Subject: Powered walking trainer for children

Dear design office,

Our therapists teach children with cerebral palsy and spinal injuries to walk. At present two of them move the legs by hand and tire within minutes. We need a gait training exoskeleton that a child wears to walk over an ordinary floor, while one therapist walks behind, steadies it and sets the gait. We expect to place 60 a year.

The wearers weigh up to 40 kg. Their thighs measure 280 to 330 mm from hip joint to knee joint, and their lower legs 250 to 300 mm from knee to ankle. Some can't contribute any force of their own. Leg length must be reset between children without tools. The spacing of the legs must widen by at least 50 mm in all; a key is acceptable there.

The child is strapped in while seated and then rises with the machine's help. Hips must bend at least 110° forward and 15° back, knees 95°, and ankles 15° up and 25° down. The pace is slow: one step a second at most. A session lasts one hour on one charge.

The therapist's hands should find a hold between 0.7 and 1.2 m above the floor, with the controls in sight. Everything must pass a 750 mm doorway with the child inside. Two of us lift it into a car, so please stay under 22 kg.

Safety matters most. After an emergency stop or a loss of power, a standing child must take at least two seconds to sink to a seat, so that the therapist can catch him. Gaps that close as the joints move must leave 10 mm for a child's finger. It is used indoors and wiped down daily, and whatever touches the child must come off for washing.

Kind regards,
Head of Therapy

**Design reasoning**

## What a passive child asks of each joint

The worst wearer weighs 40 kg, does nothing himself and has the longest legs. I allow 19 kg for the robot, so one foot can carry (40 + 19) × 9.81 = 580 N.

- **Hip, leg held level:** the child's leg acts like 2.6 kg at the sole, 2.6 × 9.81 × 0.728 m = 19 Nm. The robot's own leg adds an estimated 23 Nm.
- **Knee, rising from a seat:** about 230 N rests on each knee, 0.22 to 0.26 m behind it, which gives 50 to 60 Nm.
- **Ankle:** 580 N × 58 mm = 34 Nm where the sole starts to roll, and about 52 Nm at the ball.
- **Speed:** at one step a second the knee moves 55° in half a second, which peaks near 170°/s.

## Three layout choices

| Choice | Taken | Rejected | Why |
|---|---|---|---|
| Motor position | Beside the reducer, joined by a belt | On the reducer's axis | The housing's deck lies 46 mm from the hub face. A 27 mm motor on it reaches 73 mm before board and cover; the belted module is 71 mm complete. Without the belt's 1.5:1, peak torque is 41 Nm, too little for the knee. |
| Ankle | Driven | Spring | One spring suits one weight. With a 20 kg child the load is a third lower. |
| Leg link | Two sliding rods | One telescopic tube | The rods resist twist without a key, and the cuff slides on the same pair. |

Apart from the flange that sets each joint's stops, and the knee's larger pulley and longer belt, all six joints use one module, outboard of the leg with its output facing inward. Hip and knee modules ride on the thigh, the ankle module on the shank.

## One drive for six joints

The motor is 43 mm across and gives 0.167 Nm at 4 A. A 24:16 belt stage and a size 17, 100:1 strain wave set make 150:1. At 70 % efficiency that is 0.167 × 150 × 0.7 = 17.5 Nm continuous. The 14 A peak gives about 60 Nm, under the reducer's 70 Nm.

| Joint | Needed | Continuous / peak | Range |
|---|---|---|---|
| Hip | 42 Nm | 17.5 / 60 Nm | 20° back, 115° forward |
| Knee | 50 to 60 Nm | 20.5 / 70 Nm | 0 to 110° |
| Ankle | 34 to 52 Nm | 17.5 / 60 Nm | 20° up, 25° down |

Output speed is 229°/s. At 150:1 the knee would have no torque in reserve at the top of its estimate. Its input pulley therefore has 28 teeth instead of 24, with a belt of 64 instead of 62: 0.585 × 175 × 0.7 = 72 Nm, held to the reducer's 70, at a speed of still 196°/s. The ankle's 34 Nm for a quarter of the stride are 17 Nm rms, almost its rating; at the ball's 52 Nm they would be 26 Nm.

The belt pulls 0.585 Nm / 7.64 mm = 77 N at peak, so a second bearing holds the motor's shaft beyond the pulley. One crossed roller bearing, 50 × 66 × 8 mm, carries each output. The reducer's cup passes through it, which keeps the module flat. A hardened pin stops the joint 1° outside its driven range. A magnet on a spindle through the hollow input shaft gives the absolute angle.

## Rods that set the length

The rods are 12 mm, 84 mm apart, with 70 mm of travel in thigh and shank. They slide through a 38 mm clamp into the module's cover and stay engaged over its full length at every setting.

The thigh rods stand 105 mm outboard of the foot's middle; 3 mm of that is hub length that the finger gaps need. If all 580 N pass through them, they bend under 61 Nm, or 30 Nm each. At the yoke, where the bore for the end screw still reaches, that is about 185 MPa, against a yield of some 345 MPa for annealed 420 stainless; fatigue at the yoke's edge must still be worked out. The four M5 at the housing's end see 61 / (2 × 0.022) = 1.4 kN each in the outer pair.

The pelvic rods give 32 mm a side. At the widest setting 52 mm of rod is free. Under 60 Nm of hip torque each bends with 714 N × 26 mm = 19 Nm, or 110 MPa.

## Power gone, child standing

A brake in each module would add mass and thickness. Instead, each servo board shorts its motor's windings unless both the running processor and a line through the stop button hold the short off. By estimate a knee under 60 Nm would then sink at 38°/s with a 24-tooth pulley, so 90° would take 2.4 s. The larger pulley slows that to 38 × (24 / 28)² = 28°/s, or 3.2 s. All the weight on one knee in mid-step would halve that to 1.6 s. The leg is slowed, not held.

## A sole that rolls

The sole is flat to 58 mm ahead of the ankle, then turns up 8° on a 100 mm radius. This keeps the ground force nearer the ankle than a flat plate would. The metal plate ends at the ball, and the toe is foam and rubber that bends with the child's. The heel flares to 62 mm behind the axis so that the empty robot can stand.

## Trunk and handles

A 5 mm back plate joins the pelvic beam, handles, housings and harness. A 3 mm aluminium wrap carries the belts; with 200 N a side it sags an estimated 2.4 mm, still to be tested. The grips stand 0.80 to 0.92 m high on the shortest legs and 0.94 to 1.06 m on the longest. The touch screen tilts up toward the therapist.

## Making sixty a year

At 60 robots a year I avoid injection moulds and castings.

| Pieces | Material | Process and what it asks |
|---|---|---|
| Drive housings, rod clamps, yokes, links | 7075-T6 | Milled; the housing opens to one side so all seats are bored in one set-up |
| Pelvic beam, handle clamps, cuff brackets | 6061-T6 | Milled |
| Output hubs, spline flanges | 7075-T6 | Turned, then milled |
| Rods; input shafts | Stainless 420; 303 | Turned and ground |
| Back plate, sole plate, width bars | 7075-T6 | Laser-cut, then drilled; the sole plate is also rolled |
| Trunk wrap | 5052-H32 | Laser-cut, rolled, powder-coated |
| Handle tubes | 6061-T6 | Mandrel-bent as T4, then aged |
| Leg covers, main housings, cuff shells | PA12 | Sintered; main walls of 2 mm or more |
| Flat lids | ABS | Cut from sheet |
| Cushions, insoles | Foam, cloth-faced | Pressed; flat backs |
| Rod sleeves | Acetal | Turned |

Motors, reducers, bearings, belts, ratchets, buckles, levers, battery and touch screen are bought.

## Cables across moving joints

On each side, three lengths of 8 mm cable chain the main board to hip, knee and ankle with power, CAN and the stop line. Each loop is gripped at both ends, and driven loops bend on 60 mm or more. A 4 mm lead goes on to the foot. Each leg has a 10 A fuse, and the servos limit its draw to 12 A for short peaks and 8 A on average.

## Putting it together

1. Build each module: reducer and input shaft, output, retainer, then motor, belt and board.
2. Fit rods and their stop screws into the clamps, then bolt on clamps and yokes.
3. Build the back frame and handles, hang the legs, then fit the shoes.
4. Lay the cables, close the covers, and fit cuffs and harness.

Cover screws enter from the child's side. Four M3 release the battery lid. Cushions, the straps' pads and the insoles lift off on hook and loop tape; the insole's tape lies beside its sensor film.

## Check against the request

| Target | Verdict |
|---|---|
| Thigh 280–330, lower leg 250–300 mm, no tools | Met: 270–340 and 240–310 mm, by levers |
| Legs widen by 50 mm | Met: 64 mm, with a key |
| Joint angles | Met: see the drive table; the lowered toe has no angle to spare |
| One step a second | Not shown on a low battery: 196 against 170°/s at the knee, with its larger pulley, but the speed at 7 × 3 = 21 V must be worked out, and may ask for a faster winding |
| 40 kg wearer | To be tested: the knee's 70 Nm leave 10 Nm above the top of its estimate, and the ankle's 17 to 26 Nm rms face a rating of 17.5. Its load over a whole stride must be worked out; above the rating it needs a stronger motor |
| One hour | To be tested: 25.2 V × 6 Ah = 151 Wh against 120 Wh, but a warm winding may end the heaviest child's walk early, unless the ankle's motor is changed |
| Hold at 0.7–1.2 m, controls in sight | Met: 0.80–1.06 m |
| 750 mm doorway | Met: covers 530 mm at the widest setting, about 650 mm over the cable loops |
| Under 22 kg | To be weighed: the budget was 17 kg, but the parts and wires add up to about 19 kg |
| Two seconds to sink | To be tested: 3.2 s estimated on two legs. The 1.6 s on one would miss, so that fall must be worked out, and the knee may need a brake |
| 10 mm finger gaps | Met as drawn: the links sweep past the drives' covers with a steady 10.5 mm between them, of which the sintered covers' tolerance may take only 0.5 mm, to be measured; hubs 3 mm shorter would leave 7.5 mm. With the leg straight, 65 − 54 = 11 mm remain between the knee's cover and the foot of the shank link; a cover 2 mm longer would leave 9 mm. The lowered toe meets its pin at 26°, with about 12 mm between calf and heel cap, where 30° would leave about 7 mm. The hip stops at 115°, with an estimated 26 mm between the thigh lever's upright handle and the shoulder strap's lug, where 125° would leave 8 mm. Behind the fully bent knee about 11 mm remain |
| Washable contact parts | Missed in part: the cushions, the straps' pads and the insole lift off, but the toe straps are cemented in and can only be wiped. Their ends lie under the insole's sensor film, so they must become short tabs on which the straps close with hook and loop tape. A pull test must first show how long the tabs have to be, and the model below doesn't have them |
| Strapped in seated, helped to rise | To be tested: the straps close in front, hips and knees bend past 90°, and the knee's torque is as above |
| Wiped down daily | Not shown: the clinic's cleaner must be tried on paint, webbing and bare sintered cuffs |

Some limits of fit stay open. The thigh cuff's shell is 111 to 141 mm wide inside, which may be tight on a stout child. The wrap is fixed at 264 mm between its cushions, and the insole is 188 mm long. The therapists must tell us their children's thigh and hip widths and foot lengths; cuff, wrap or sole must grow where these don't fit.

design.py (build123d, millimetres) builds the pieces and their assembly, and ends with product, the parts list, where each made piece names the folder of its shop programs. Its other words: bodies: what moves as one, the first standing still; joins: how the copies of a body hold; joints: a tree, each at 0 in the pose drawn; stops: copies that meet at the end of a range; couples: gears, screws, belts and cables; followers: pushed along until they touch; order: each copy with the way it comes from, and how far; show: about six seconds of the product at work; limbs: a latch, tab or flap that bends as part of its piece; carries: the load of its use; yearly: how many are made in a year; spec: the ratings, loads, sizes and flows of such a product; drives: what moves each axis; tools: tool points with their payload; balances: it walks, flies, swims or balances; harnesses: wires and cables with their ends, holds and runs, cut to length. Part 1 of 4:

FILE: design.py
"""Children's overground gait exoskeleton: a back unit and two legs, each driven at hip, knee and ankle."""
import math
from collections import defaultdict
from functools import cache

from build123d import *


# ---- Skeleton. The wearer's left is +x, and he faces -y.
ANKLE_Z, SHANK, THIGH = 78, 240, 270
KNEE_Z = ANKLE_Z + SHANK
HIP_Z = KNEE_Z + THIGH
HUB_X, ANKLE_HUB_X, FOOT_X = 162, 157, 89
LEG_TRAVEL, PELVIS_TRAVEL, CUFF_TRAVEL = 70, 32, 16
RANGE = {"hip": (-20, 115), "knee": (0, 110), "ankle": (-25, 20)}

# ---- Screws: ISO 261 coarse pitch, ISO 273 medium clearance, ISO 10642 countersink. Screws in metal get thread locker.
PITCH = {3: 0.5, 4: 0.7, 5: 0.8, 6: 1, 8: 1.25}
CORE = {3: 2.5, 4: 3.3, 5: 4.2, 6: 5, 8: 6.8}
CLEAR = {3: 3.4, 4: 4.5, 5: 5.5, 6: 6.6}
SINK, RUN_OUT = 2.24, 3  # head diameter in d; pitches drilled beyond a blind thread
PILOT = 2.3  # for 2.9 mm thread-forming screws
LEAD_IN, SLIT = 0.4, 1.5
INSERT_HOLE, INSERT_DEPTH = 3.9, 7  # for M3 heat-set inserts
PIVOT_D, PIVOT_HOLE, PIVOT_HEAD, PIVOT_WALL = 6, 6.2, 12, 5  # M4 sleeve nuts, on which the straps swivel

# ---- Drive module. X runs from the joint axis to the motor, Z outboard from 3 beyond the face of the output hub.
HUB_FACE = -3  # leaves a finger 10.5 between a link and the cover that it sweeps past
HUB_D, SPIGOT_D, SPIGOT_H, LINK_CIRCLE, LINK_THREAD = 55, 16, 2, 34, 12
FIT = 0.03  # taken off a pilot or a rod
ROLLER_BORE, ROLLER_D, ROLLER_W, ROLLER_Z = 50, 66, 8, 16  # crossed roller bearing RA5008
HUB_FLOOR, FLEX_Z, FLEX_BOSS, FLEX_CIRCLE, FLEX_BORE = 8.5, 12.5, 3, 22, 13
SHIM_T, CUP_BORE, LIP_TOP = 0.5, 45.5, 26  # the shim is peeled until the lip nips the inner ring by 0.02
HUB_TOP = ROLLER_Z - SHIM_T
INDEX_D, INDEX_L, INDEX_R, INDEX_Z, INDEX_HOLE = 4, 20, 19.5, -8, 4.05  # one dowel clocks stop dogs, hub and link
SPLINE_D, SPLINE_W, SPLINE_CIRCLE, SPLINE_TOP = 60, 6.5, 54, 39  # size 17 strain wave set, cup type
SEAL_D, SEAL_W = 63, 5  # lip seal G55x63x5
RETAINER_Z, RETAINER_BORE, RETAINER_CIRCLE, RETAINER_THREAD = 10, 60, 71.5, 6
RETAINER_GAP, END_FLOAT = 0.25, 0.2  # under the retainer, which so bears on the outer ring alone; of the input shaft
STOP_D, STOP_L, STOP_R, STOP_Z, STOP_BOSS = 6, 16, 23, 29.3, 12  # hardened pin through the housing's wall
DOG_L, DOG_TOP, OVERRUN = 11, 32, 1  # the dogs meet the pin one degree past the driven range
PIN_PRESS = 0.02  # taken off a dowel's hole
HOUSING_D, HOUSING_Z, COLLAR_TOP, BARREL_D, DECK_Z, RIB_Z = 80, 15, 26, 68, 43, 46
RETAINER_TOP = HOUSING_Z - RETAINER_GAP
HOUSING_END, HOUSING_HALF, BAY_HALF = 92, 26, 23
RELIEF_D, MOTOR_Z = 46, 40
INPUT_D, INPUT_NOSE, INPUT_COLLAR, INPUT_BORE, INPUT_FLAT = 8, 6, 10, 3.5, 3.5
NOSE_BEARING, DECK_BEARING, BEARING_W = 13, 16, 5  # 686 and 688 ball bearings
NOSE_RELIEF, DECK_HOLE, DECK_SEAT = 10, 13, DECK_BEARING - 0.01
WAVE_SCREW_Z, FLAT_W, INPUT_TOP = 30, 3.5, 53.2
KEY_W, KEY_L, KEY_FLOOR, KEY_TOP, KEY_Z = 2, 6, 2.8, 5, (35, 49.4)  # DIN 6885 keys for an 8 mm shaft, opposite the set screws
SPINDLE_D, SPINDLE_Z, SPINDLE_L = 3, -1, 57  # non-magnetic stainless, pressed to the floor of its hole
# The solid magnet lies on the spindle's end, 1.65 from the sensor's die: 50 mT on its Hall circle, which takes 35 to 70.
MAGNET_D, MAGNET_T, MAGNET_Z, MAGNET_CUP = 6, 2.5, SPINDLE_Z + SPINDLE_L, (7.4, -2, 2.4)
BOND = 0.05  # play of a seat that takes retaining compound
BELT_PITCH, BELT_TEETH, BELT_W, PULLEY_TEETH = 3, 62, 6, (24, 16, 28)  # GT3 3M; the knee's input pulley has 28 teeth and its belt 64, which keeps the span
PULLEY_Z, PULLEY_W, PITCH_LINE, PULLEY_RIM, RIM_T = 46.5, 8.5, 0.38, 1.5, 0.8
PITCH_R = [n * BELT_PITCH / 2 / math.pi for n in PULLEY_TEETH]
BELT_SPAN = (BELT_TEETH - sum(PULLEY_TEETH[:2]) / 2) * BELT_PITCH / 4
MOTOR_X, KNEE_MOTOR_X = (round(BELT_SPAN + math.sqrt(BELT_SPAN ** 2 - (PITCH_R[k] - PITCH_R[1]) ** 2 / 2), 1) for k in (0, 2))
MOTOR_D, MOTOR_L, MOTOR_CIRCLE, MOTOR_SHAFT, MOTOR_FLAT, MOTOR_FLANGE, MOTOR_PILOT, TENSION = 43, 27, 22, 4, 1.5, 30, 16, 2  # 80 W flat motor
MOTOR_WINDOW = (MOTOR_X, 0, MOTOR_FLANGE + 0.5 + TENSION, MOTOR_FLANGE + 0.5, 15)
CARRIER_T, CARRIER_EARS, CARRIER_THREAD = 2.5, [(13, 22), (13, -22)], 6.5  # the motor's carrier, about the motor's flange
CARRIER_HALF = [(-19, -10, 4), (4, -25.5, 6), (18, -25.5, 3.5), (18, -16, 6), (14.5, -8, 7)]
CARRIER_ARM = [(0, 0, 6.5), (-15.5, 3, 2), (-15.5, -3, 2)]  # its post stands between the belt's runs
CARRIER_THROAT, TIP_BEARING, TIP_W, TIP_Z = 11, 9, 4, 12.5  # 684 ball bearing beyond the pulley
TIP_SEAT = TIP_BEARING - 0.01
TIP_LIP, TIP_HOLE = 1, 7.5  # a shoulder over the outer ring; the pulley shuts the bearing in from below
LEAD_HOLE, LEAD_HOLE_D = (43, 17), 11
BOARD_POSTS, BOARD_Z, PCB = [(-17, 17), (-17, -17), (34, 0)], 61, 1.6
SERVO_OUTLINE = [(-21, -21, 4), (26, -21, 1), (26, -29, 3), (41, -29, 1), (41, 29, 1), (26, 29, 3), (26, 21, 1), (-21, 21, 4)]
SOCKET_PEGS = [(18, -16.4)]  # Micro-Fit header
TRAY_SCREWS, TRAY_THREAD = [(37.5, 23.2), (37.5, -23.2), (87.5, 11), (87.5, -11)], 6
CLIP_SCREW, CABLE_D, LEAD_D = (88.5, 0), 8, 4  # the leg's cable; the foot's cable, and the stripped cores of a leg's cable

# ---- Sliding links
ROD_D, ROD_Y, ROD_Z, ROD_THREAD = 12, 42, 29, 14
EAR_R, JAW, PINCH = 8.5, 17, 11  # round a rod; from a rod to the inboard face; from a rod to its clamp screw
END_BOLTS, END_THREAD = [(y, z) for y in (-19, 19) for z in (-8, 8)], 9.5
CLAMP_L, CLAMP_WEB, CLAMP_LEVER, PINCH_THREAD = 38, 8, 28, 22
YOKE_WEB, YOKE_BOSS, YOKE_BORE, YOKE_RECESS = 8, 14, 17, (10, 3)
CARRIAGE_L, CARRIAGE_TOP, DEPTH_LEVER = 20, 13, 12
CARRIAGE_WINDOW = (-16, -3, 26, 18, 6.5)
LINK_T, FLANGE_R, LINK_FILLET = 10, 31, 5.5
SHANK_DROP, SHANK_FOOT, KNEE_LUG = 79, 14, [(-18, -4, 10), (-35, -8, 3.5)]
HUB_TURN = {joint: (1 if joint == "ankle" else -1) * sum(ends) / 2 for joint, ends in RANGE.items()}  # about +x, from the middle of the range
BEAM_HALF, BEAM_Y = 86, 150
SLEEVE_BORE = ROD_D + 0.2
SPAN = {"Pelvic rod": HUB_X - LINK_T - BEAM_HALF, "Thigh rod": THIGH - 2 * HOUSING_END, "Shank rod": SHANK - HOUSING_END - SHANK_DROP}
# The thigh's yoke turns its bosses away from the knee, which leaves room for a finger behind the fully bent knee.
YOKE_MOUTH = {rod: YOKE_WEB + YOKE_BOSS * (rod == "Thigh rod") for rod in SPAN}
ROD_L = {rod: SPAN[rod] + (PELVIS_TRAVEL if rod == "Pelvic rod" else LEG_TRAVEL) + YOKE_BORE - YOKE_MOUTH[rod] for rod in SPAN}
ROD_SLEEVE = {"Pelvic rod": "Long rod sleeve", "Thigh rod": "Thigh rod sleeve", "Shank rod": "Short rod sleeve"}
SLEEVES = {ROD_SLEEVE[rod]: SPAN[rod] - CLAMP_L - YOKE_MOUTH[rod] - CARRIAGE_L * (rod != "Pelvic rod") for rod in SPAN}

# ---- Leg covers: outlines as circles (X, Y, radius) that a band is drawn round. The knee's narrows on its front (-Y); the others are halves.
COVER_Z, SEAM_Z, CROWN_Z, WALL, COVER_HALF = 7.5, 46, 68, 2, 53
COVER = {"hip": [(0, 0, 53), (96, -23, 30), (117, -14, 16)],
         "knee": [(-1, 0, 53), (83, -23, 14), (87, 6, 11), (89, 29, 8)],
         "ankle": [(-29, -32, 21), (102, -43, 10), (118, -22, 10)]}
BULGE = {"hip": COVER["hip"], "knee": COVER["knee"], "ankle": [(0, 0, 39), (70, -24, 26), (108, -14, 18)]}
CROWN = {"hip": [(2, 0, 20), (66, -8, 12), (84, -5, 8)],
         "knee": [(-2, 0, 18), (54, -5, 10), (56, 5, 8), (40, 8, 11)],
         "ankle": [(0, 0, 24), (60, -10, 14), (88, -6, 10)]}
LID_POSTS = {joint: [(x, s * y) for x, y in (near, (88, 29.8)) for s in (1, -1)] for joint, near in (("hip", (-41, 19)), ("knee", (-3, 46)), ("ankle", (-39, 41)))}
TRAY_EDGE, RIM_EDGE = {"hip": 3.5, "knee": 3.5, "ankle": 8}, 1.5  # the ankle's screw pockets break into its blend
POST_D, POST_Z = 6.6, 12.5
GROMMET_X, KNEE_GROMMET_X, GROMMET_W, GROMMET_H, GROMMET_HOLES = 73, 66, 21, 12, (-5, 5)
# The back of the knee's covers is scooped out, so that at full bend the shank's yoke stays 14 away, and the foot of its link 11.
SCOOP_Y = HOUSING_HALF + WALL + 0.5
KNEE_SCOOP = [(10, 58, 0), (50, SCOOP_Y, 14), (82, SCOOP_Y, 3), (82, 58, 0)]

# ---- Cuffs
BRACKET_L, BRACKET_H, BRACKET_T, BRACKET_LIP, BRACKET_SCREW = 52, 25, 18, 2, 20
GUIDE_PLAY, BRACKET_THREAD = 0.1, 10
CUFF_RIB, CUFF_RIB_H, CUFF_RECESS = 8, 32, (10.5, 3.5)  # a hoop round the outside of the shell; the screw heads lie sunk in it
BRACKET_GUIDE = (0, 0, BRACKET_L + 16, CARRIAGE_L + 2 * GUIDE_PLAY, 7)
STUD_SLOT = (DEPTH_LEVER, CARRIAGE_L / 2, CUFF_TRAVEL + 6, CLEAR[6], 3.1)
CUFF_HALF = {limb: x - HUB_FACE + ROD_Z - JAW - BRACKET_T - CUFF_RIB - FOOT_X for limb, x in (("thigh", HUB_X), ("shank", ANKLE_HUB_X))}
CUFF_H, CUFF_T, CUFF_BACK, CUFF_STRAP_Y = 84, 6.5, 20, -5
# The shells narrow behind their cushions, which leaves room for a finger under the wrap at the hip's rear stop, and over the heel cap at toe-down.
CUFF_TAPER = 10
RATCHET_BASE, RATCHET_SCREWS = 4, [(-9, 0), (9, 0)]
# The thigh cuff's lower edge rises toward the back: at the knee's stop it stays 15 from the shank cuff, at any setting.
THIGH_CUFF_H, THIGH_CUFF_LIFT, THIGH_RIB_TOP = 60, 22, 28
THIGH_CUFF_HEM = [(30, -17, 24), (80, 1, 0)]
# Its inner wing is carried on a bar with a row of threads, which sets the width inside to 111, 121, 131 or 141.
WING_SPLIT, WING_STEP, WING_STEPS = -12, 10, 3
WIDTH_BAR, WIDTH_BAR_T, WIDTH_BAR_Z, WIDTH_SCREWS = (4, 0, 98, 22, 5), 6, 12, [-38, -22, -4, 16]
WIDTH_THREADS = [(x, 0) for x in (*WIDTH_SCREWS[:2], *range(WIDTH_SCREWS[2], WIDTH_SCREWS[3] + WING_STEPS * WING_STEP + 1, WING_STEP))]
CUSHION_T, PAD_T, PAD_W, PAD_CORNER = 12, 5, {"thigh": 44, "shank": 48, "instep": 38}, 16
CUSHION_SEAM, QUILT_X = (9.5, 1.8, 1.5), (-14, 0, 14)
STRAP_T, TONGUE_W, LADDER_W, STRAP_END = 2.5, 25, 20, 12

# ---- Feet, about the point of the floor under the middle of the ankle
SHOE = [(0, 5, 43), (-8, -85, 40), (0, -111, 36), (8, -85, 40)]
TREAD_T, SOLE_T, BED_T, INSOLE_T, SHOE_HALF, CUP_TOP, CUP_T = 4, 4, 11, 4, 48, 64, 3
CUP_COLLAR_Z, CUP_STEP = 48, 2  # the wall steps out to a collar
BED_Z, BALL_Y, INSOLE_GROOVES = TREAD_T + SOLE_T, -90, range(-133, -60, 14)
# The sole rolls on a rocker that starts behind the ball. Plate and bed end at the ball, and the toe of foam and rubber bends with the wearer's.
ROCKER_Y, ROCKER_R, TOE_SPRING = -58, 100, 8
SOLE = [(0, 32, 30), *SHOE, SHOE[0]]  # its heel flares 14 beyond the cup, so that the empty robot stands
# At the ankle's toe-down stop the heel cap stays 47 behind the line of the shank, and the block 56; the calf ends at 35.
HEEL_Y, HEEL_Z, HEEL_H, HEEL_T, HEEL_IN, HEEL_PITCH, CAP_SCREW = 76, 82, 48, 16, 42, 15, 30
HEEL_BOLT, HEEL_DOWEL, DOWEL_D, DOWEL_L = 6.5, 18, 6, 20  # the dowels take the foot's twist off the screws
DOWEL_HOLE = 6.05  # they are pressed into the block, and slip into the link
POST_W, POST_Y, POST_T = 36, 87, 14
KEEL_STEP, KEEL_TOE, KEEL_T = 24, ROCKER_Y + 1, 9  # the post runs on under the insole as far as the rocker
POST_KNEE, POST_RISE = 54, 21  # behind the heel it rises, and clears the floor with the toe 28 degrees up
WIRE_WAY = [(24, BED_Z + BED_T / 2, 0), (POST_KNEE, BED_Z + BED_T / 2, 25), (POST_Y + 6, BED_Z + POST_RISE + 4, 16), (POST_Y + 6, HEEL_Z + HEEL_H / 2, 0)]
WIRE_GROOVE, WIRE_COVER, WIRE_COVER_Y = (3, 4), (6, 1), 46  # width and depth; the cover lies flush
NODE, NODE_SCREWS, HEEL_CLIP = (28, 14, 10), [(-9, 0), (9, 0)], (49, 20)
SOLE_SCREWS = [(0, 16), (0, -16), (-10, -44), (10, -44)]
CUP_SCREWS = [(s * x, y) for s in (1, -1) for x, y in ((35, 2), (37, -46))]
INSTEP_PIVOT, INSTEP_TILT, TOE_Y, TOE_W, TOE_T = (-25, 38), 50, -100, 48, 2

# ---- Back unit
PLATE_Y, PLATE_T, PANEL_T, SHELL_T, BACK_Y = 120, 5, 2.5, 2.5, 212
PANEL_Y = PLATE_Y + PLATE_T
SHELL_Y = PANEL_Y + PANEL_T
PLATE_HALF = [(90, 520, 10), (90, 650, 10), (62, 680, 12), (104, 712, 10), (84, 756, 10), (50, 800, 20), (50, 962, 8)]
PLATE_WINDOWS = [(0, 572, 104, 32, 12)]
BEAM_SCREWS = [(x, z) for x in (-67, 67) for z in (-17, 17)]
BEAM_POCKET, BEAM_FLOOR, FRAME_THREAD = (0, 0, 120, 44, 9), 4, 12.5
LOWER_HALF, LOWER_PANEL_Z, LOWER_EDGE = [(130, 520, 28), (130, 692, 28), (105, 735, 30), (96, 820, 24)], 642, 18
UPPER_HALF, UPPER_Z, UPPER_TOP, UPPER_EDGE = 125, 822, 990, 14
SCREEN_TILT, SCREEN_TOP_Y, SCREEN_SLOPE, TABLET = 15, 174, 152, (206, 120, 9)
ANCHOR_X, ANCHOR_Z = 42, 931
UPPER_BOLTS = [(s * ANCHOR_X, z) for s in (1, -1) for z in (872, 951)]
LOWER_BOLTS = [(s * x, z) for s in (1, -1) for x, z in ((50, 656), (38, 806))]
UPPER_POSTS = [(s * x, z) for s in (1, -1) for x, z in ((112, 836), (112, 978), (60, 982))]
LOWER_POSTS, FOOT_POSTS = [(s * x, z) for s in (1, -1) for x, z in ((84, 802), (113, 701))], [(30, 528), (-30, 528)]
MAIN_BOARD, MAIN_Z, MAIN_LIFT = (84, 96), 748, 8
MAIN_HOLES = [(x, y) for x in (-37, 37) for y in (-43, 43)]
BACK_CLIP, BACK_CLIP_LIFT, BACK_CLIP_DROOP, CABLE_NOTCH = (110, 684), 7, 35, (18, 28)
BATTERY, WELL_Z, WELL_H = (132, 72, 39), 552, 118  # 14 cells of size 18650
BATTERY_PAD, PAD_SQUEEZE = (110, 50, 3), 1
BATTERY_LID, LID_Z, LID_SCREWS = (170, 196), 638, [(s * 75, z) for s in (1, -1) for z in (560, 716)]
STOP_AT, SWITCH_AT, KEYS_AT = (52, 772), (-52, 772), (160, 912)  # stop button and switch
CHARGE_AT, FINGER_NOTCH, BUTTON_SLOT = (-14, 772), (15, 34, 22), (-55, 50)  # socket and notches beside the battery
TUBE_D, TUBE_WALL, TUBE_R, TUBE_START, TUBE_Y = 18, 3, 45, (58, 706), 150
TUBE_RISE, TUBE_LEAN, TUBE_ARM, TUBE_UPRIGHT, TUBE_SCREW = 30, 7, 139, 186, 7
GRIP_D, GRIP_L, NECK_L = 27, 122, 40
TUBE_CLAMP_L, TUBE_CLAMP_AT, TUBE_CLAMP_WALL, TUBE_CLAMP_EAR, TUBE_THREAD = 36, 20, 14, 22, 13
TUBE_PINCH, TUBE_FEET = [(15.5, -10), (15.5, 10)], [(-6, -10), (-6, 10), (14, 0)]

# ---- Harness. Band paths are rows (a, b, bend radius), then the two edges if the width changes.
WEB_W, WEB_T, LOOP_R, PLY, WEB_END = 25, 1.5, 2.75, 1.6, 15
BUCKLE_BARS, LOCK_BARS, LIP, LIP_PINCH = (-24, 24), (-15, 8), (7.5, 10.5), 0.3  # the sewn bar and the adjusting bar; the lip beyond that one, which pinches the tail
EYELET_D, EYELET_RIM, EYELET_T = 7, 13, 0.4
TOP_PAD_W, TOP_PAD_T, TOP_PAD_Z, TOP_PAD_BACK = 254, 10, 897, 172
TOP_SLOT = [(30, 0, 8), (22, 60, 10), (53, 60, 10), (70, 0, 8)]
# The wrap is an aluminium corset. With the whole wearer in the belts, 200 N a side, it sags 2.4 and bears 80 MPa (160 at the screws) of its 193.
WRAP_T, WRAP_HALF, WRAP_BACK, WRAP_Z, WRAP_BEND, WRAP_CORNER = 3, 145.5, 82, 532, 26, 6
WRAP_Y = PLATE_Y - WRAP_T / 2
WRAP_SIDE = [(WRAP_HALF, -45, 0, WRAP_Z, 684), (WRAP_HALF, WRAP_Y - WRAP_HALF + WRAP_BACK, WRAP_BEND, WRAP_Z, 694), (WRAP_BACK, WRAP_Y, WRAP_BEND, WRAP_Z, 698)]
WRAP_SCREWS = [(s * x, z) for s in (1, -1) for x, z in ((66, 546), (66, 632), (50, 686))]
BELLY_Y, BELLY_Z, BELLY, BELT_Z, BUCKLE_X, KEEPER_X = -75, 585, (190, 132), {"upper": 605, "lower": 538}, 85, 39
# The empty belts sag. The lower one swivels on the hip axis, so that it rides up with the thighs in a step and in sitting.
BELT_SAG, BELT_KINK, BELT_POST_Y = 15, 30, {"upper": -32, "lower": 0}
TAILS = {"upper": (156, 380), "lower": (130.5, 295)}  # x of the tail, and z of its end
SHOULDER_SPLAY, LOCK_DROP = 20, 54
# The lug of a shoulder strap stands over the hip axis: at the hip's stop the rising cover stays 25 from it.
LUG_X, LUG_Y, LUG_Z, LUG_T, LUG_H, LUG_SCREWS = 163, 9, 679, 3, 16, (23, 37)
UNDERARM_Z, UNDERARM_R = 689, 3  # where the strap runs back from the pad's end to the lug
SHOULDER_T = 5  # thin enough to sew
SHOULDER = [(100, 836, 0, 50, 114), (40, 795, 80, 72, 136), (-12, 752, 50, 100, 164), (-40, 692, 0, 126, 174)]
CHEST_BUCKLE_X, CHEST_HALF = 29, 150


# ======== Outlines, bands and holes

def polar(r, angle):
    return r * math.cos(math.radians(angle)), r * math.sin(math.radians(angle))


def circle_of(d, count, start=0):
    return [polar(d / 2, start + k * 360 / count) for k in range(count)]


def both_sides(half):
    """The rows of a right half, followed by their mirror image."""
    return [*half, *((-row[0], *row[1:]) for row in reversed(half))]


def corner(before, at, after):
    """Start, middle and end of the arc that rounds a corner, and the angle that it turns to the left."""
    p, r = Vector(*at[:2]), at[2]
    u, v = (p - Vector(*before[:2])).normalized(), (Vector(*after[:2]) - p).normalized()
    turn = math.atan2(u.cross(v).Z, u.dot(v))
    back = r * math.tan(abs(turn) / 2)
    return p - u * back, p + (v - u).normalized() * r * (1 / math.cos(turn / 2) - 1), p + v * back, math.degrees(turn)


def linked(arcs):
    """A face bounded by arcs (start, middle, end) and the straight lines between them."""
    edges = []
    for (a, m, b), following in zip(arcs, arcs[1:] + arcs[:1]):
        if (b - a).length > 1e-6:
            edges.append(Edge.make_three_point_arc(a, m, b))
        if (following[0] - b).length > 1e-6:
            edges.append(Edge.make_line(b, following[0]))
    face = Face(Wire(edges))
    return face if face.normal_at().Z > 0 else -face


def outline(rows):
    """A polygon (x, y, corner radius)."""
    return linked([corner(rows[k - 1], row, rows[(k + 1) % len(rows)])[:3] for k, row in enumerate(rows)])


def pane(x, y, w, h, r):
    """A rectangle with round corners about x, y."""
    return outline([(x + a * w / 2, y + b * h / 2, r) for a, b in ((-1, -1), (1, -1), (1, 1), (-1, 1))])


def hull(circles, grow=0):
    """What a band encloses that is drawn anticlockwise round circles (x, y, radius)."""
    out = [math.degrees(math.atan2(b[1] - a[1], b[0] - a[0]) - math.acos((a[2] - b[2]) / math.dist(a[:2], b[:2])))
           for a, b in zip(circles, circles[1:] + circles[:1])]
    return linked([[Vector(x, y) + Vector(*polar(r + grow, out[k - 1] + f * ((out[k] - out[k - 1]) % 360))) for f in (0, 0.5, 1)]
                   for k, (x, y, r) in enumerate(circles)])


def blended(faces, radius):
    """Overlapping faces as one, with a cutter's radius in the corners where they cross."""
    own = [v.center() for face in faces for v in face.vertices()]
    with BuildPart() as slab:
        for face in faces:
            prism(face, -1, 0)
        fillet([e for e in slab.edges().filter_by(Axis.Z) if min(e.distance_to(p) for p in own) > 1e-4], radius)
    return slab.faces().sort_by(Axis.Z)[-1]


def prism(face, start, end, plane=Plane.XY, mode=Mode.ADD):
    """Extrudes a face that is drawn on a plane, between two heights above it."""
    extrude(plane.offset(start) * face, end - start, dir=plane.z_dir, mode=mode)


def posts(points, d, start, end, plane=Plane.XY, mode=Mode.ADD):
    with Locations(*[plane.location * Pos(x, y, (start + end) / 2) for x, y in points]):
        Cylinder(d / 2, abs(end - start), mode=mode)


def holes(points, d, start, end, plane=Plane.XY):
    posts(points, d, start, end, plane, Mode.SUBTRACT)


def tapped(points, m, start, end, plane=Plane.XY):
    """Blind threads, with the core hole drilled on beyond them."""
    holes(points, m, start, end, plane)
    holes(points, CORE[m], start, end + math.copysign(RUN_OUT * PITCH[m], end - start), plane)


def sunk(points, d, start, way, plane=Plane.XY, depth=LEAD_IN):
    """A 90 degree mouth on holes of diameter d that run from start in the direction of way (1 or -1)."""
    with Locations(*[plane.location * Pos(x, y, start + way * depth / 2) for x, y in points]):
        Cone(*(d / 2 + depth, d / 2)[::way], depth, mode=Mode.SUBTRACT)


def countersunk(points, m, start, end, plane=Plane.XY):
    holes(points, CLEAR[m], start, end, plane)
    sunk(points, CLEAR[m], start, 1 if end > start else -1, plane, (SINK * m - CLEAR[m]) / 2)


def block(xs, ys, zs, mode=Mode.ADD):
    with Locations(tuple(sum(span) / 2 for span in (xs, ys, zs))):
        Box(*(abs(span[1] - span[0]) for span in (xs, ys, zs)), mode=mode)


def turned(rows):
    """Revolves a section (diameter, z) about Z."""
    revolve(Face(Wire.make_polygon([(d / 2, 0, z) for d, z in rows])), Axis.Z)


def beside(path, gap):
    """The path that runs gap to the left of another."""
    points = [Vector(*row[:2]) for row in path]
    lefts = [Vector(0, 0, 1).cross(b - a).normalized() for a, b in zip(points, points[1:])]
    rows = []
    for row, p, m, n in zip(path, points, lefts[:1] + lefts, lefts + lefts[-1:]):
        q = p + (m + n) * (gap / (1 + m.dot(n)))
        rows.append((q.X, q.Y, row[2] and row[2] - math.copysign(1, m.cross(n).Z) * gap, *row[3:]))
    return rows


def stations(path, width=None):
    """Where a band's straights and bends meet: (point, heading, developed length, edge, edge, turn of the bend that ends here)."""
    spans = [row[3:] or (-width / 2, width / 2) for row in path]
    here, run = Vector(*path[0][:2]), 0
    marks, knots = [(here, (Vector(*path[1][:2]) - here).normalized(), 0, 0, 0)], [0]
    for k in range(1, len(path) - 1):
        a, _, b, turn = corner(*path[k - 1:k + 2])
        run, arc, heading = run + (a - here).length, path[k][2] * math.radians(abs(turn)), marks[-1][1]
        marks += [(a, heading, run, k - 1, 0), (b, heading.rotate(Axis.Z, turn), run + arc, k, turn)]
        knots.append(run + arc / 2)
        here, run = b, run + arc
    knots.append(run + (Vector(*path[-1][:2]) - here).length)
    marks.append((Vector(*path[-1][:2]), marks[-1][1], knots[-1], len(path) - 2, 0))
    return [(p, heading, s, *(u + (v - u) * (s - knots[k]) / (knots[k + 1] - knots[k]) for u, v in zip(spans[k], spans[k + 1])), turn)
            for p, heading, s, k, turn in marks]


def band(path, t, width=None):
    """A strip of thickness t along a path in XY, its width along Z."""
    if width:
        return prism(outline(beside(path, t / 2) + beside(path, -t / 2)[::-1]), -width / 2, width / 2)
    marks = stations(path)
    for (p, heading, s0, a0, b0, _), (q, _, s1, a1, b1, turn) in zip(marks, marks[1:]):
        left, sections = Vector(0, 0, 1).cross(heading), []
        for f in (0, 0.25, 0.5, 0.75, 1) if turn else (0, 1):
            n = left.rotate(Axis.Z, f * turn)
            c = p + (left - n) * ((s1 - s0) / math.radians(turn)) if turn else p + (q - p) * f
            a, b = Vector(0, 0, a0 + f * (a1 - a0)), Vector(0, 0, b0 + f * (b1 - b0))
            sections.append(Face(Wire.make_polygon([c + n * t / 2 + a, c + n * t / 2 + b, c - n * t / 2 + b, c - n * t / 2 + a])))
        loft(sections, ruled=not turn)


def on_band(path, k, f, lift=0, z=0):
    """A frame at fraction f of a path's k-th straight: X along the path, Z to its left."""
    a, b = Vector(*path[k][:2], z), Vector(*path[k + 1][:2], z)
    return Plane(a + (b - a) * f, x_dir=b - a, z_dir=Vector(0, 0, 1).cross(b - a)).offset(lift)


def mirrored(piece, plane):
    with BuildPart() as part:
        add(piece.mirror(plane))
    return part.part


CENTRE = [(0, 0)]
FRONT = Plane.XZ  # drawn in x and z; heights above it are -y
LINK_SCREWS = {joint: circle_of(LINK_CIRCLE, 6, turn) for joint, turn in HUB_TURN.items()}
HUB_SCREWS, FLEX_SCREWS = circle_of(LINK_CIRCLE, 6, 30), circle_of(FLEX_CIRCLE, 8)
RETAINER_SCREWS, SPLINE_SCREWS = circle_of(RETAINER_CIRCLE, 6, 30), circle_of(SPLINE_CIRCLE, 8, 22.5)
MOTOR_THREADS = circle_of(MOTOR_CIRCLE, 3)  # beside and beyond the carrier's arm, all open to a driver
CARRIER_SCREWS = [(MOTOR_X + x, y) for x, y in CARRIER_EARS]
CARRIER_SLOTS = [(x, y, CLEAR[3] + TENSION, CLEAR[3], CLEAR[3] / 2) for x, y in CARRIER_EARS]
CARRIER_GAP = (2, (CARRIER_T + TIP_Z) / 2, 2 * CARRIER_THROAT + 4, TIP_Z - CARRIER_T, 4.3)
INDEX = [(INDEX_R, 0)]
LINK_INDEX = {joint: [polar(INDEX_R, turn + (-90 if joint == "hip" else 90))] for joint, turn in HUB_TURN.items()}
RODS = [(-ROD_Y, 0), (ROD_Y, 0)]
END_HALF = (DECK_Z - HOUSING_Z) / 2
EAR_Y = ROD_Y + EAR_R
NOSE_Z, PULLEY_TOP = HUB_FLOOR - BEARING_W, PULLEY_Z + PULLEY_W
RELIEF_Z, INDEX_FLOOR = NOSE_Z - 0.5, INDEX_Z - HUB_FACE - 0.5
SET_SCREW_Z = (WAVE_SCREW_Z, PULLEY_Z + PULLEY_W / 2)
ANCHORS = [(ANCHOR_X, ANCHOR_Z), (-ANCHOR_X, ANCHOR_Z)]


def housing_plan():
    return blended([Face(Wire.make_circle(HOUSING_D / 2)), pane(HOUSING_END / 2, 0, HOUSING_END, 2 * HOUSING_HALF, 1)], 30)


def barrel_plan():
    egg = hull([(0, 0, BARREL_D / 2), (STOP_BOSS - STOP_R - STOP_L, 0, STOP_BOSS)])
    return blended([egg, pane(HOUSING_END / 2, 0, HOUSING_END, 2 * HOUSING_HALF, 1)], 30)


def motor_bay():
    with BuildSketch() as bay:
        add(hull([(0, 0, BAY_HALF), (MOTOR_X, 0, BAY_HALF)]))
        Circle(HOUSING_D / 2 - 0.5, mode=Mode.SUBTRACT)
        fillet(bay.vertices().group_by(Axis.X)[0], 8)
    return bay.face()


def make_drive_housing():
    """Open inboard, so that all three seats are bored from one side."""
    with BuildPart() as part:
        prism(housing_plan(), HOUSING_Z, COLLAR_TOP)
        prism(barrel_plan(), COLLAR_TOP, DECK_Z)
        ribs = [hull([(x / 4, y / 4, 4), (x, y, 4)]) for x, y in BOARD_POSTS]
        prism(blended([Face(Wire.make_circle(DECK_BEARING / 2 + 4)), *ribs], 6.5), DECK_Z, RIB_Z)
        holes(CENTRE, ROLLER_D, HOUSING_Z, ROLLER_Z + ROLLER_W)
        sunk(CENTRE, ROLLER_D, HOUSING_Z, 1)
        holes(CENTRE, SPLINE_D, HOUSING_Z, SPLINE_TOP)
        sunk(CENTRE, SPLINE_D, ROLLER_Z + ROLLER_W, 1)
        holes(CENTRE, RELIEF_D, HOUSING_Z, MOTOR_Z)
        holes(CENTRE, DECK_SEAT, MOTOR_Z, MOTOR_Z + BEARING_W)
        sunk(CENTRE, DECK_SEAT, MOTOR_Z, 1)
        holes(CENTRE, DECK_HOLE, MOTOR_Z, RIB_Z)
        prism(motor_bay(), HOUSING_Z, MOTOR_Z, mode=Mode.SUBTRACT)
        prism(pane(*MOTOR_WINDOW), MOTOR_Z, DECK_Z, mode=Mode.SUBTRACT)
        holes([LEAD_HOLE], LEAD_HOLE_D, MOTOR_Z, DECK_Z)
        tapped(CARRIER_SCREWS, 3, DECK_Z, DECK_Z - CARRIER_THREAD)
        holes(SPLINE_SCREWS, CLEAR[3], SPLINE_TOP, DECK_Z)
        holes([(0, STOP_Z)], STOP_D - PIN_PRESS, -HOUSING_D / 2, -STOP_R, Plane.YZ)
        holes(BOARD_POSTS[:2], 3, SPLINE_TOP, RIB_Z)
        tapped(BOARD_POSTS[2:], 3, RIB_Z, RIB_Z - TRAY_THREAD)
        tapped([CLIP_SCREW], 3, DECK_Z, DECK_Z - TRAY_THREAD)
        tapped(RETAINER_SCREWS, 3, HOUSING_Z, HOUSING_Z + RETAINER_THREAD)
        tapped(TRAY_SCREWS, 3, HOUSING_Z, HOUSING_Z + TRAY_THREAD)
        tapped([(y, ROD_Z + z) for y, z in END_BOLTS], 5, HOUSING_END, HOUSING_END - END_THREAD, Plane.YZ)
    return part.part


def make_bearing_retainer():
    """Clamps the outer ring, and carries the lip seal."""
    with BuildPart() as part:
        posts(CENTRE, HOUSING_D, RETAINER_Z, RETAINER_TOP)
        posts(CENTRE, ROLLER_D - FIT, RETAINER_TOP, ROLLER_Z)
        holes(CENTRE, RETAINER_BORE, RETAINER_Z, ROLLER_Z)
        holes(CENTRE, SEAL_D, RETAINER_Z, RETAINER_Z + SEAL_W)
        sunk(CENTRE, SEAL_D, RETAINER_Z, 1)
        countersunk(RETAINER_SCREWS, 3, RETAINER_Z, HOUSING_Z)
    return part.part


HUB_INBOARD = [(SPIGOT_D - FIT - 2 * LEAD_IN, HUB_FACE - SPIGOT_H), (SPIGOT_D - FIT, HUB_FACE + LEAD_IN - SPIGOT_H), (SPIGOT_D - FIT, HUB_FACE),
               (HUB_D - 2, HUB_FACE), (HUB_D, HUB_FACE + 2)]
HUB_SEATS = [(ROLLER_BORE, HUB_TOP, HUB_FLOOR), (NOSE_BEARING, HUB_FLOOR, NOSE_Z)]


def make_output_hub():
    """Its rim centres it on the spline flange, runs in the seal and backs the inner ring. Thread locker seals its holes."""
    with BuildPart() as part:
        turned([(0, HUB_FACE - SPIGOT_H), *HUB_INBOARD, (HUB_D, HUB_TOP), (0, HUB_TOP)])
        for d, mouth, floor in HUB_SEATS:
            holes(CENTRE, d, mouth, floor)
            sunk(CENTRE, d, mouth, -1)
        holes(CENTRE, NOSE_RELIEF, NOSE_Z, RELIEF_Z)
        holes(CENTRE, SPINDLE_D - PIN_PRESS, SPINDLE_Z, RELIEF_Z)
        holes(INDEX, INDEX_D - PIN_PRESS, HUB_FACE, HUB_FLOOR)
        holes(HUB_SCREWS, 5, HUB_FACE, HUB_FLOOR)
        holes(FLEX_SCREWS, 4, HUB_FACE, HUB_FLOOR)
    return part.part


FLANGE_TOP, FLANGE_SEAT, FLANGE_D = FLEX_Z + 1.5, ROLLER_Z + ROLLER_W, ROLLER_BORE - 0.01
FLANGE_INBOARD = [(FLANGE_D - 2 * LEAD_IN, HUB_FLOOR), (FLANGE_D, HUB_FLOOR + LEAD_IN), (FLANGE_D, FLANGE_SEAT), (HUB_D, FLANGE_SEAT)]


def stop_dogs(joint):
    """Two pieces of a ring, whose flanks meet the stop pin squarely. The pin lies on -X in the middle of the range."""
    low, high = RANGE[joint]
    ring = Face(Wire.make_circle(HUB_D / 2), [Wire.make_circle(CUP_BORE / 2)])
    strips = [Rot(0, 0, 180 + s * ((high - low) / 2 + OVERRUN)) * pane(STOP_R, s * (STOP_D + DOG_L) / 2, STOP_R, DOG_L, 0) for s in (1, -1)]
    return [(ring & strip).faces()[0] for strip in strips]


def make_spline_flange(joint):
    """A cup that takes the flexspline through the roller bearing. Its lip clamps the inner ring, and carries the joint's stop dogs."""
    with BuildPart() as part:
        turned([(NOSE_RELIEF, HUB_FLOOR), *FLANGE_INBOARD, (HUB_D, LIP_TOP), (CUP_BORE, LIP_TOP), (CUP_BORE, FLEX_Z), (FLEX_BORE - FIT, FLEX_Z),
                (FLEX_BORE - FIT, FLANGE_TOP), (NOSE_RELIEF, FLANGE_TOP)])
        for dog in stop_dogs(joint):
            prism(dog, LIP_TOP, DOG_TOP)
        holes(FLEX_SCREWS, CLEAR[4], HUB_FLOOR, FLEX_Z)
        holes(INDEX, INDEX_HOLE, HUB_FLOOR, FLEX_Z)
    return part.part


INPUT_STEP = HUB_FLOOR + END_FLOAT
INPUT_INBOARD = [(INPUT_NOSE - 2 * LEAD_IN, NOSE_Z), (INPUT_NOSE, NOSE_Z + LEAD_IN), (INPUT_NOSE, INPUT_STEP), (INPUT_D - LEAD_IN, INPUT_STEP),
                 (INPUT_D, INPUT_STEP + LEAD_IN), (INPUT_D, SPLINE_TOP), (INPUT_COLLAR, SPLINE_TOP)]
INPUT_OUTBOARD = [(INPUT_D - 2 * LEAD_IN, INPUT_TOP), (INPUT_D, INPUT_TOP - LEAD_IN), (INPUT_D, MOTOR_Z), (INPUT_COLLAR, MOTOR_Z)]


def key_plan(z):
    return pane(0, z, KEY_W, KEY_L, KEY_W / 2)


def make_input_shaft():
    with BuildPart() as part:
        turned([(INPUT_BORE, NOSE_Z), *INPUT_INBOARD, *INPUT_OUTBOARD[::-1], (INPUT_BORE, INPUT_TOP)])
        for z in SET_SCREW_Z:
            block((INPUT_FLAT, INPUT_D), (-INPUT_D, INPUT_D), (z - FLAT_W / 2, z + FLAT_W / 2), Mode.SUBTRACT)
        for z in KEY_Z:
            prism(key_plan(z), -INPUT_D / 2, -KEY_FLOOR, Plane.YZ, Mode.SUBTRACT)
    return part.part


def make_shaft_key():
    with BuildPart() as part:
        prism(key_plan(0), -KEY_W, 0, Plane.YZ)
    return part.part


def keyway(start, end):
    block((-KEY_TOP, 0), (-KEY_W / 2, KEY_W / 2), (start, end), Mode.SUBTRACT)


def make_magnet_cup():
    """Centres the magnet on the end of the spindle, which lies at Z = 0."""
    d, low, high = MAGNET_CUP
    with BuildPart() as part:
        posts(CENTRE, d, low, high)
        holes(CENTRE, MAGNET_D + 2 * BOND, low, 0)
        holes(CENTRE, SPINDLE_D + BOND, 0, high)
    return part.part


def carrier_plan():
    return outline(CARRIER_HALF + [(x, -y, r) for x, y, r in reversed(CARRIER_HALF)])


def make_motor_carrier():
    """Slides on the deck to tension the belt. Its pilot and bearing seat are bored in line, so that the pulley runs between two bearings."""
    top = TIP_Z + TIP_W
    with BuildPart() as part:
        prism(carrier_plan(), 0, CARRIER_T)
        prism(hull(CARRIER_ARM), CARRIER_T, top + TIP_LIP)
        prism(pane(*CARRIER_GAP), -TIP_BEARING, TIP_BEARING, FRONT, Mode.SUBTRACT)
        holes(CENTRE, MOTOR_PILOT, 0, CARRIER_T + 1)
        sunk(CENTRE, MOTOR_PILOT, 0, 1)
        holes(CENTRE, TIP_SEAT, TIP_Z, top)
        sunk(CENTRE, TIP_SEAT, TIP_Z, 1)
        holes(CENTRE, TIP_HOLE, top, top + TIP_LIP)
        holes(MOTOR_THREADS, CLEAR[3], 0, CARRIER_T)
        for slot in CARRIER_SLOTS:
            prism(pane(*slot), 0, CARRIER_T, mode=Mode.SUBTRACT)
    return part.part


def make_ring(bore, d, width):
    """A bearing ring, sleeve, washer or grip."""
    with BuildPart() as part:
        turned([(bore, 0), (d, 0), (d, width), (bore, width)])
    return part.part


def make_lip_seal():
    with BuildPart() as part:
        turned([(SEAL_D, 0), (SEAL_D, SEAL_W), (SEAL_D - 2, SEAL_W), (SEAL_D - 3, 1.2), (HUB_D + 1.6, 4), (HUB_D, 4), (HUB_D, 3), (HUB_D + 2, 0)])
    return part.part


def make_flexspline():
    top = SPLINE_TOP - FLEX_Z
    with BuildPart() as part:
        turned([(FLEX_BORE, 0), (30, 0), (30, 0.8), (42.8, 0.8), (42.8, top - SPLINE_W), (43.4, top - SPLINE_W), (43.4, top), (42, top),
                (42, 1.3), (30, 1.3), (30, FLEX_BOSS), (FLEX_BORE, FLEX_BOSS)])
        holes(FLEX_SCREWS, CLEAR[4], 0, FLEX_BOSS)
    return part.part


def make_circular_spline():
    with BuildPart() as part:
        posts(CENTRE, SPLINE_D, -SPLINE_W, 0)
        holes(CENTRE, 43.8, -SPLINE_W, 0)
        holes(SPLINE_SCREWS, 3, -SPLINE_W, 0)
    return part.part


def make_wave_generator():
    with BuildPart() as part:
        turned([(INPUT_D, -11.5), (14, -11.5), (14, -SPLINE_W), (41.6, -SPLINE_W), (41.6, 0), (INPUT_D, 0)])
        holes([(0, WAVE_SCREW_Z - SPLINE_TOP)], 3, 0, 8, Plane.YZ)
        keyway(-11.5, 0)
    return part.part


def make_pulley(k, bore):
    """The input pulley has both flanges and a keyway; the belt slides onto the plain motor pulley."""
    r = PITCH_R[k] - PITCH_LINE
    with BuildPart() as part:
        posts(CENTRE, 2 * r, 0, PULLEY_W)
        holes(circle_of(2 * r - 0.6, PULLEY_TEETH[k], 180 / PULLEY_TEETH[k]), 1.8, 0, PULLEY_W)
        if k != 1:
            for rim in (0, PULLEY_W - RIM_T):
                posts(CENTRE, 2 * (r + PULLEY_RIM), rim, rim + RIM_T)
            keyway(0, PULLEY_W)
        holes(CENTRE, bore, 0, PULLEY_W)
        holes([(0, PULLEY_W / 2)], 3, 0, r + 1, Plane.YZ)
    return part.part


def make_magnet():
    with BuildPart() as part:
        posts(CENTRE, MAGNET_D, 0, MAGNET_T)
    return part.part


def make_belt(k=0, x=MOTOR_X):
    wheels = [(0, 0, PITCH_R[k]), (x, 0, PITCH_R[1])]
    with BuildPart() as part:  # its teeth are left off
        prism(hull(wheels, 0.8), 0, BELT_W)
        prism(hull(wheels, -PITCH_LINE), 0, BELT_W, mode=Mode.SUBTRACT)
    return part.part


def make_motor_stator():
    with BuildPart() as part:
        turned([(4.2, 1), (MOTOR_PILOT - FIT, 1), (MOTOR_PILOT - FIT, 0), (MOTOR_FLANGE, 0), (MOTOR_FLANGE, -4), (MOTOR_D, -4), (MOTOR_D, -8), (34, -8), (34, -23), (4.2, -23)])
        prism(hull([(-12, 10, 5), (LEAD_HOLE[0] - MOTOR_X, LEAD_HOLE[1], 4.5)]), -8, -6.4)
        holes(MOTOR_THREADS, 3, -4.5, 0)
    return part.part


def make_motor_rotor():
    top = TIP_Z + TIP_W
    with BuildPart() as part:
        turned([(0, top), (MOTOR_SHAFT, top), (MOTOR_SHAFT, -24), (35, -24), (35, -9), (MOTOR_D, -9), (MOTOR_D, -MOTOR_L), (0, -MOTOR_L)])
        block((MOTOR_FLAT, 3), (-2, 2), (PULLEY_Z - DECK_Z + 2, PULLEY_TOP - DECK_Z - 2), Mode.SUBTRACT)
    return part.part


def make_servo_board():
    with BuildPart() as part:
        prism(outline(SERVO_OUTLINE), 0, PCB)
        holes(BOARD_POSTS, 3.2, 0, PCB)
        holes(SOCKET_PEGS, 3, 0, PCB)
    return part.part


def make_standoff():
    with BuildPart() as part:
        with BuildSketch():
            RegularPolygon(2.5, 6, major_radius=False)
        extrude(amount=BOARD_Z - RIB_Z)
        posts(CENTRE, 3, -5, 0)
        holes(CENTRE, 3, BOARD_Z - RIB_Z - 7, BOARD_Z - RIB_Z)
    return part.part


def clip_eye(d):
    """Where the cable lies in a P-clip whose screw stands on the origin."""
    return -d / 2 - 4.5, 0, d / 2 + 1


def make_cable_clip(d):
    x, _, z = clip_eye(d)
    with BuildPart() as part:
        posts([(x, z)], 2 * z, -4, 4, FRONT)
        block((x, 3.2), (-4, 4), (0, 2))
        holes([(x, z)], d - 0.2, -4, 4, FRONT)
        holes(CENTRE, CLEAR[3], 0, 2)
    return part.part


def grommet_seat(joint, rear=1):
    """On the seam in the middle of the rear wall. Z points into the cover that is notched: at the knee the outer one, else the tray."""
    x, y, way = (KNEE_GROMMET_X, SCOOP_Y, 1) if joint == "knee" else (GROMMET_X, COVER_HALF, -1)
    return Plane((x, rear * (y - WALL / 2), SEAM_Z), x_dir=(1, 0, 0), z_dir=(0, 0, way))


def make_grommet(near=CABLE_D):
    """Split; its groove takes the wall of one cover, and the other cover squeezes it onto two cables."""
    with BuildPart() as part:
        prism(pane(0, 0, GROMMET_W, WALL, 0), 0, GROMMET_H)
        for s in (1, -1):
            prism(pane(0, s * WALL, GROMMET_W + 2, WALL, 0), 0, GROMMET_H + 1)
        for x, d in zip(GROMMET_HOLES, (near, CABLE_D)):
            holes([(x, GROMMET_H / 2)], 0.9 * d, -5, 5, FRONT)
    return part.part


# ======== Leg covers

def cover_plan(circles, grow=0):
    """A row of circles that ends below the X axis is a half, and is mirrored."""
    other_half = [(x, -y, r) for x, y, r in reversed(circles) if y] if circles[-1][1] < 0 else []
    return hull(circles + other_half, grow)


def dome(joint, base, inset, mode):
    """Rises from the bulge's outline to the crown's along a quarter ellipse."""
    sections = []
    for angle in (0, 16, 32, 48, 64, 80):
        across, up = polar(1, angle)
        circles = [tuple(c + (b - c) * across for b, c in zip(*pair)) for pair in zip(BULGE[joint], CROWN[joint])]
        sections.append(Pos(0, 0, base + (CROWN_Z - inset - base) * up / math.sin(math.radians(80))) * cover_plan(circles, -inset))
    loft(sections, mode=mode)


def scoop(joint, grow=0):
    if joint == "knee":
        prism(outline(beside(KNEE_SCOOP, -grow)), 0, CROWN_Z + 1, mode=Mode.SUBTRACT)


def grommet_notch(joint):
    prism(pane(0, 0, GROMMET_W, 3 * WALL, 0), 0, GROMMET_H, grommet_seat(joint), Mode.SUBTRACT)


@cache
def make_outer_cover(joint, rear=1):
    if rear < 0:
        return mirrored(make_outer_cover(joint), Plane.XZ)
    with BuildPart() as room:
        dome(joint, SEAM_Z + WALL, WALL, Mode.ADD)
        prism(cover_plan(BULGE[joint], -WALL), SEAM_Z, SEAM_Z + WALL)
        scoop(joint, WALL)
    with BuildPart() as bosses:
        dome(joint, SEAM_Z + WALL, WALL / 2, Mode.ADD)
        prism(cover_plan(COVER[joint]), POST_Z, SEAM_Z + WALL)
        posts(LID_POSTS[joint], POST_D, POST_Z, CROWN_Z, mode=Mode.INTERSECT)
    with BuildPart() as rim:
        prism(cover_plan(COVER[joint]), SEAM_Z, SEAM_Z + WALL)
        if joint == "ankle":
            fillet(rim.edges().group_by(Axis.Z)[-1], RIM_EDGE)
    with BuildPart() as part:
        dome(joint, SEAM_Z + WALL, 0, Mode.ADD)
        add(rim.part)
        add(room.part, mode=Mode.SUBTRACT)
        scoop(joint)
        if joint == "knee":
            grommet_notch(joint)
        add(bosses.part)
        holes(LID_POSTS[joint], PILOT, POST_Z, POST_Z + 10)
    return part.part

def tray_plan(joint, inset=0):
    with BuildSketch() as plan:
        add(cover_plan(COVER[joint], -inset))
        if joint == "knee":
            rim = plan.wire()
            add(cut := outline(beside(KNEE_SCOOP, -inset)), mode=Mode.SUBTRACT)
            fillet([v for v in plan.vertices() if rim.distance_to(v) + cut.distance_to(v) < 1e-4], 4 - inset)
    return plan.face()


@cache
def make_inner_cover(joint, rear=1):
    """A tray round the module; the cables leave on the side of rear (1: +Y)."""
    if rear < 0:
        return mirrored(make_inner_cover(joint), Plane.XZ)
    floor = COVER_Z + WALL
    with BuildPart() as room:
        prism(tray_plan(joint, WALL), floor, SEAM_Z)
        fillet(room.edges().group_by(Axis.Z)[0], TRAY_EDGE[joint] - WALL)
    with BuildPart() as part:
        prism(tray_plan(joint), COVER_Z, SEAM_Z)
        fillet(part.edges().group_by(Axis.Z)[0], TRAY_EDGE[joint])
        add(room.part, mode=Mode.SUBTRACT)
        if joint == "knee":  # open for the yoke
            block((HOUSING_END - 0.5, 110), (-60, 60), (HOUSING_Z - 1, SEAM_Z), Mode.SUBTRACT)
        else:  # open for the ears of the rod clamp
            for s in (1, -1):
                block((HOUSING_END + 8, HOUSING_END + CLAMP_L + 1), (s * 24, s * (EAR_Y + 0.5)), (floor + 2, SEAM_Z), Mode.SUBTRACT)
                block((HOUSING_END + 11, 160), (s * (ROD_Y - EAR_R - 1), s * 60), (floor, SEAM_Z), Mode.SUBTRACT)
            grommet_notch(joint)
        posts(TRAY_SCREWS, 7, floor, HOUSING_Z)
        posts(LID_POSTS[joint], 9, floor, POST_Z)
        block((HOUSING_END - 0.3, HOUSING_END + 2), (-36, 36), (floor + 2, POST_Z), Mode.SUBTRACT)
        countersunk(TRAY_SCREWS, 3, COVER_Z, HOUSING_Z)
        holes(LID_POSTS[joint], 6.2, COVER_Z, POST_Z - WALL)
        holes(LID_POSTS[joint], 3.2, COVER_Z, POST_Z)
        holes(CENTRE, HUB_D + 2, COVER_Z, floor)
    return part.part


# ======== Sliding links. The rods run along Z; +Y is outboard.

def end_plate():
    """The section that joins the end of a housing to the two rods."""
    return hull([(ROD_Y, 0, EAR_R), (HOUSING_HALF - 3, END_HALF - 3, 3), (3 - HOUSING_HALF, END_HALF - 3, 3),
                 (-ROD_Y, 0, EAR_R), (3 - HOUSING_HALF, 3 - END_HALF, 3), (HOUSING_HALF - 3, 3 - END_HALF, 3)])


def pinch(side, z, length):
    """A slit into one rod bore, and the M6 hole that draws it shut."""
    block((side * ROD_Y - SLIT / 2, side * ROD_Y + SLIT / 2), (-JAW, 0), (0, length), Mode.SUBTRACT)
    holes([(-PINCH, z)], CLEAR[6], side * EAR_Y, side * ROD_Y, Plane.YZ)
    tapped([(-PINCH, z)], 6, side * EAR_Y, side * (EAR_Y - PINCH_THREAD), Plane.YZ)


def clamp_section(top):
    return outline(both_sides([(EAR_Y, -JAW, 2), (EAR_Y, EAR_R, EAR_R), (ROD_Y - EAR_R, EAR_R, 9), (HOUSING_HALF - 1, top, 3)]))


def clamp_ear(side):
    inner = ROD_Y - EAR_R - 3
    return outline([(side * inner, -JAW, 2), (side * EAR_Y, -JAW, 2), (side * EAR_Y, EAR_R, EAR_R), (side * inner, EAR_R, EAR_R)])


def make_rod_clamp():
    with BuildPart() as part:
        prism(clamp_section(END_HALF), 0, CLAMP_WEB)
        for s in (1, -1):
            prism(clamp_ear(s), CLAMP_WEB, CLAMP_L)
            pinch(s, CLAMP_LEVER, CLAMP_L)
        holes(RODS, ROD_D, 0, CLAMP_L)
        sunk(RODS, ROD_D, CLAMP_L, -1)
        holes(END_BOLTS, CLEAR[5], 0, CLAMP_WEB)
    return part.part


def make_rod_yoke(mouth=YOKE_WEB):
    """The web is bolted on at Z = 0, and the rods enter their bosses at mouth."""
    foot = mouth - YOKE_WEB - YOKE_BOSS
    with BuildPart() as part:
        posts(RODS, 2 * EAR_R, foot, mouth)
        prism(end_plate(), 0, YOKE_WEB)
        holes(RODS, ROD_D, mouth - YOKE_BORE, mouth)
        sunk(RODS, ROD_D, mouth, -1)
        countersunk(RODS, 6, foot, mouth)
        holes(END_BOLTS, CLEAR[5], 0, YOKE_WEB)
        holes(END_BOLTS, YOKE_RECESS[0], YOKE_WEB - YOKE_RECESS[1], YOKE_WEB)
    return part.part


def make_rod(length):
    with BuildPart() as part:
        posts(CENTRE, ROD_D - FIT, 0, length)
        chamfer(part.edges().filter_by(GeomType.CIRCLE), LEAD_IN)
        tapped(CENTRE, 6, 0, ROD_THREAD)
        tapped(CENTRE, 8, length, length - ROD_THREAD)
    return part.part


def make_cuff_carriage():
    with BuildPart() as part:
        prism(clamp_section(CARRIAGE_TOP), 0, CARRIAGE_L)
        prism(pane(*CARRIAGE_WINDOW), 0, CARRIAGE_L, mode=Mode.SUBTRACT)
        pinch(1, CARRIAGE_L / 2, CARRIAGE_L)
        holes(RODS, ROD_D, 0, CARRIAGE_L)
        sunk(RODS, ROD_D, CARRIAGE_L, -1)
        prism(pane(*STUD_SLOT), -CARRIAGE_TOP, JAW, FRONT, Mode.SUBTRACT)
    return part.part


def make_cuff_bracket():
    """Slides along X on the carriage, which lies between its lips at Z = 0."""
    with BuildPart() as part:
        prism(pane(0, 0, BRACKET_L, BRACKET_H, 1.5), -BRACKET_T, BRACKET_LIP)
        prism(pane(*BRACKET_GUIDE), 0, BRACKET_LIP, mode=Mode.SUBTRACT)
        holes(CENTRE, 6, -BRACKET_T, 0)
        tapped([(-BRACKET_SCREW, 0), (BRACKET_SCREW, 0)], 5, -BRACKET_T, BRACKET_THREAD - BRACKET_T)
    return part.part


def make_lever_stud(length):
    """The steel core of an adjustable clamping lever."""
    with BuildPart() as part:
        turned([(0, -length), (6, -length), (6, 0), (15, 0), (15, 2), (10, 2), (10, 14), (6, 14), (6, 29.5), (0, 29.5)])
    return part.part


def make_lever_handle():
    with BuildPart() as part:
        prism(outline([(4, 17, 0), (18, 25, 20), (63, 31, 2), (63, 36, 2), (14, 30, 20), (4, 26, 0)]), -7, 7, FRONT)
        prism(outline([(0, -4.5, 0), (63, -6, 3), (63, 6, 3), (0, 4.5, 0)]), 0, 40, mode=Mode.INTERSECT)
        turned([(10, 9), (13.5, 9), (13.5, 25), (11, 28), (6, 28), (6, 14), (10, 14)])
    return part.part


# ======== Links on the output hubs, for the left leg: X backward, Y up, Z outboard

def flange(joint, *arms):
    """The disc on an output hub, with its arm."""
    prism(blended([Face(Wire.make_circle(FLANGE_R)).rotate(Axis.Z, 160), *arms], LINK_FILLET), -LINK_T, 0)
    holes(LINK_INDEX[joint], INDEX_HOLE, INDEX_FLOOR, 0)
    holes(CENTRE, SPIGOT_D, -SPIGOT_H - 0.5, 0)
    sunk(CENTRE, SPIGOT_D, 0, -1)
    countersunk(LINK_SCREWS[joint], 5, -LINK_T, 0)


ARM_BOLTS = [(BEAM_Y + z, y) for y, z in END_BOLTS]
ARM_TOP_CLIP, ARM_CLIP_TURN = 72, 25
SHANK_ROD_Z = ANKLE_HUB_X - HUB_FACE + ROD_Z - HUB_X
SHANK_BOLTS = [(y, SHANK_ROD_Z + z) for y, z in END_BOLTS]
HEEL_BOLTS, HEEL_DOWELS = ([(HEEL_Y + HEEL_T / 2, HEEL_Z - ANKLE_Z + s * up) for s in (1, -1)] for up in (HEEL_BOLT, HEEL_DOWEL))


@cache
def make_pelvic_arm(side=1):
    if side < 0:
        return mirrored(make_pelvic_arm(), Plane.XY)
    length = BEAM_Y + END_HALF + 2
    with BuildPart() as part:
        flange("hip", pane(length / 2, 0, length, 2 * HOUSING_HALF, 4))
        holes(ARM_BOLTS, 5, -LINK_T, 0)
        tapped([(ARM_TOP_CLIP, -LINK_T / 2)], 3, -HOUSING_HALF, TRAY_THREAD - HOUSING_HALF, FRONT)
    return part.part


@cache
def make_shank_link(side=1):
    if side < 0:
        return mirrored(make_shank_link(), Plane.XY)
    with BuildPart() as part:
        flange("knee", pane(0, -SHANK_DROP / 2, 2 * HOUSING_HALF, SHANK_DROP, 1), hull(KNEE_LUG))
        prism(pane(0, SHANK_FOOT / 2 - SHANK_DROP, 2 * HOUSING_HALF, SHANK_FOOT, 1), 0, SHANK_ROD_Z + END_HALF)
        holes(SHANK_BOLTS, 5, SHANK_DROP - SHANK_FOOT, SHANK_DROP, FRONT)
    return part.part
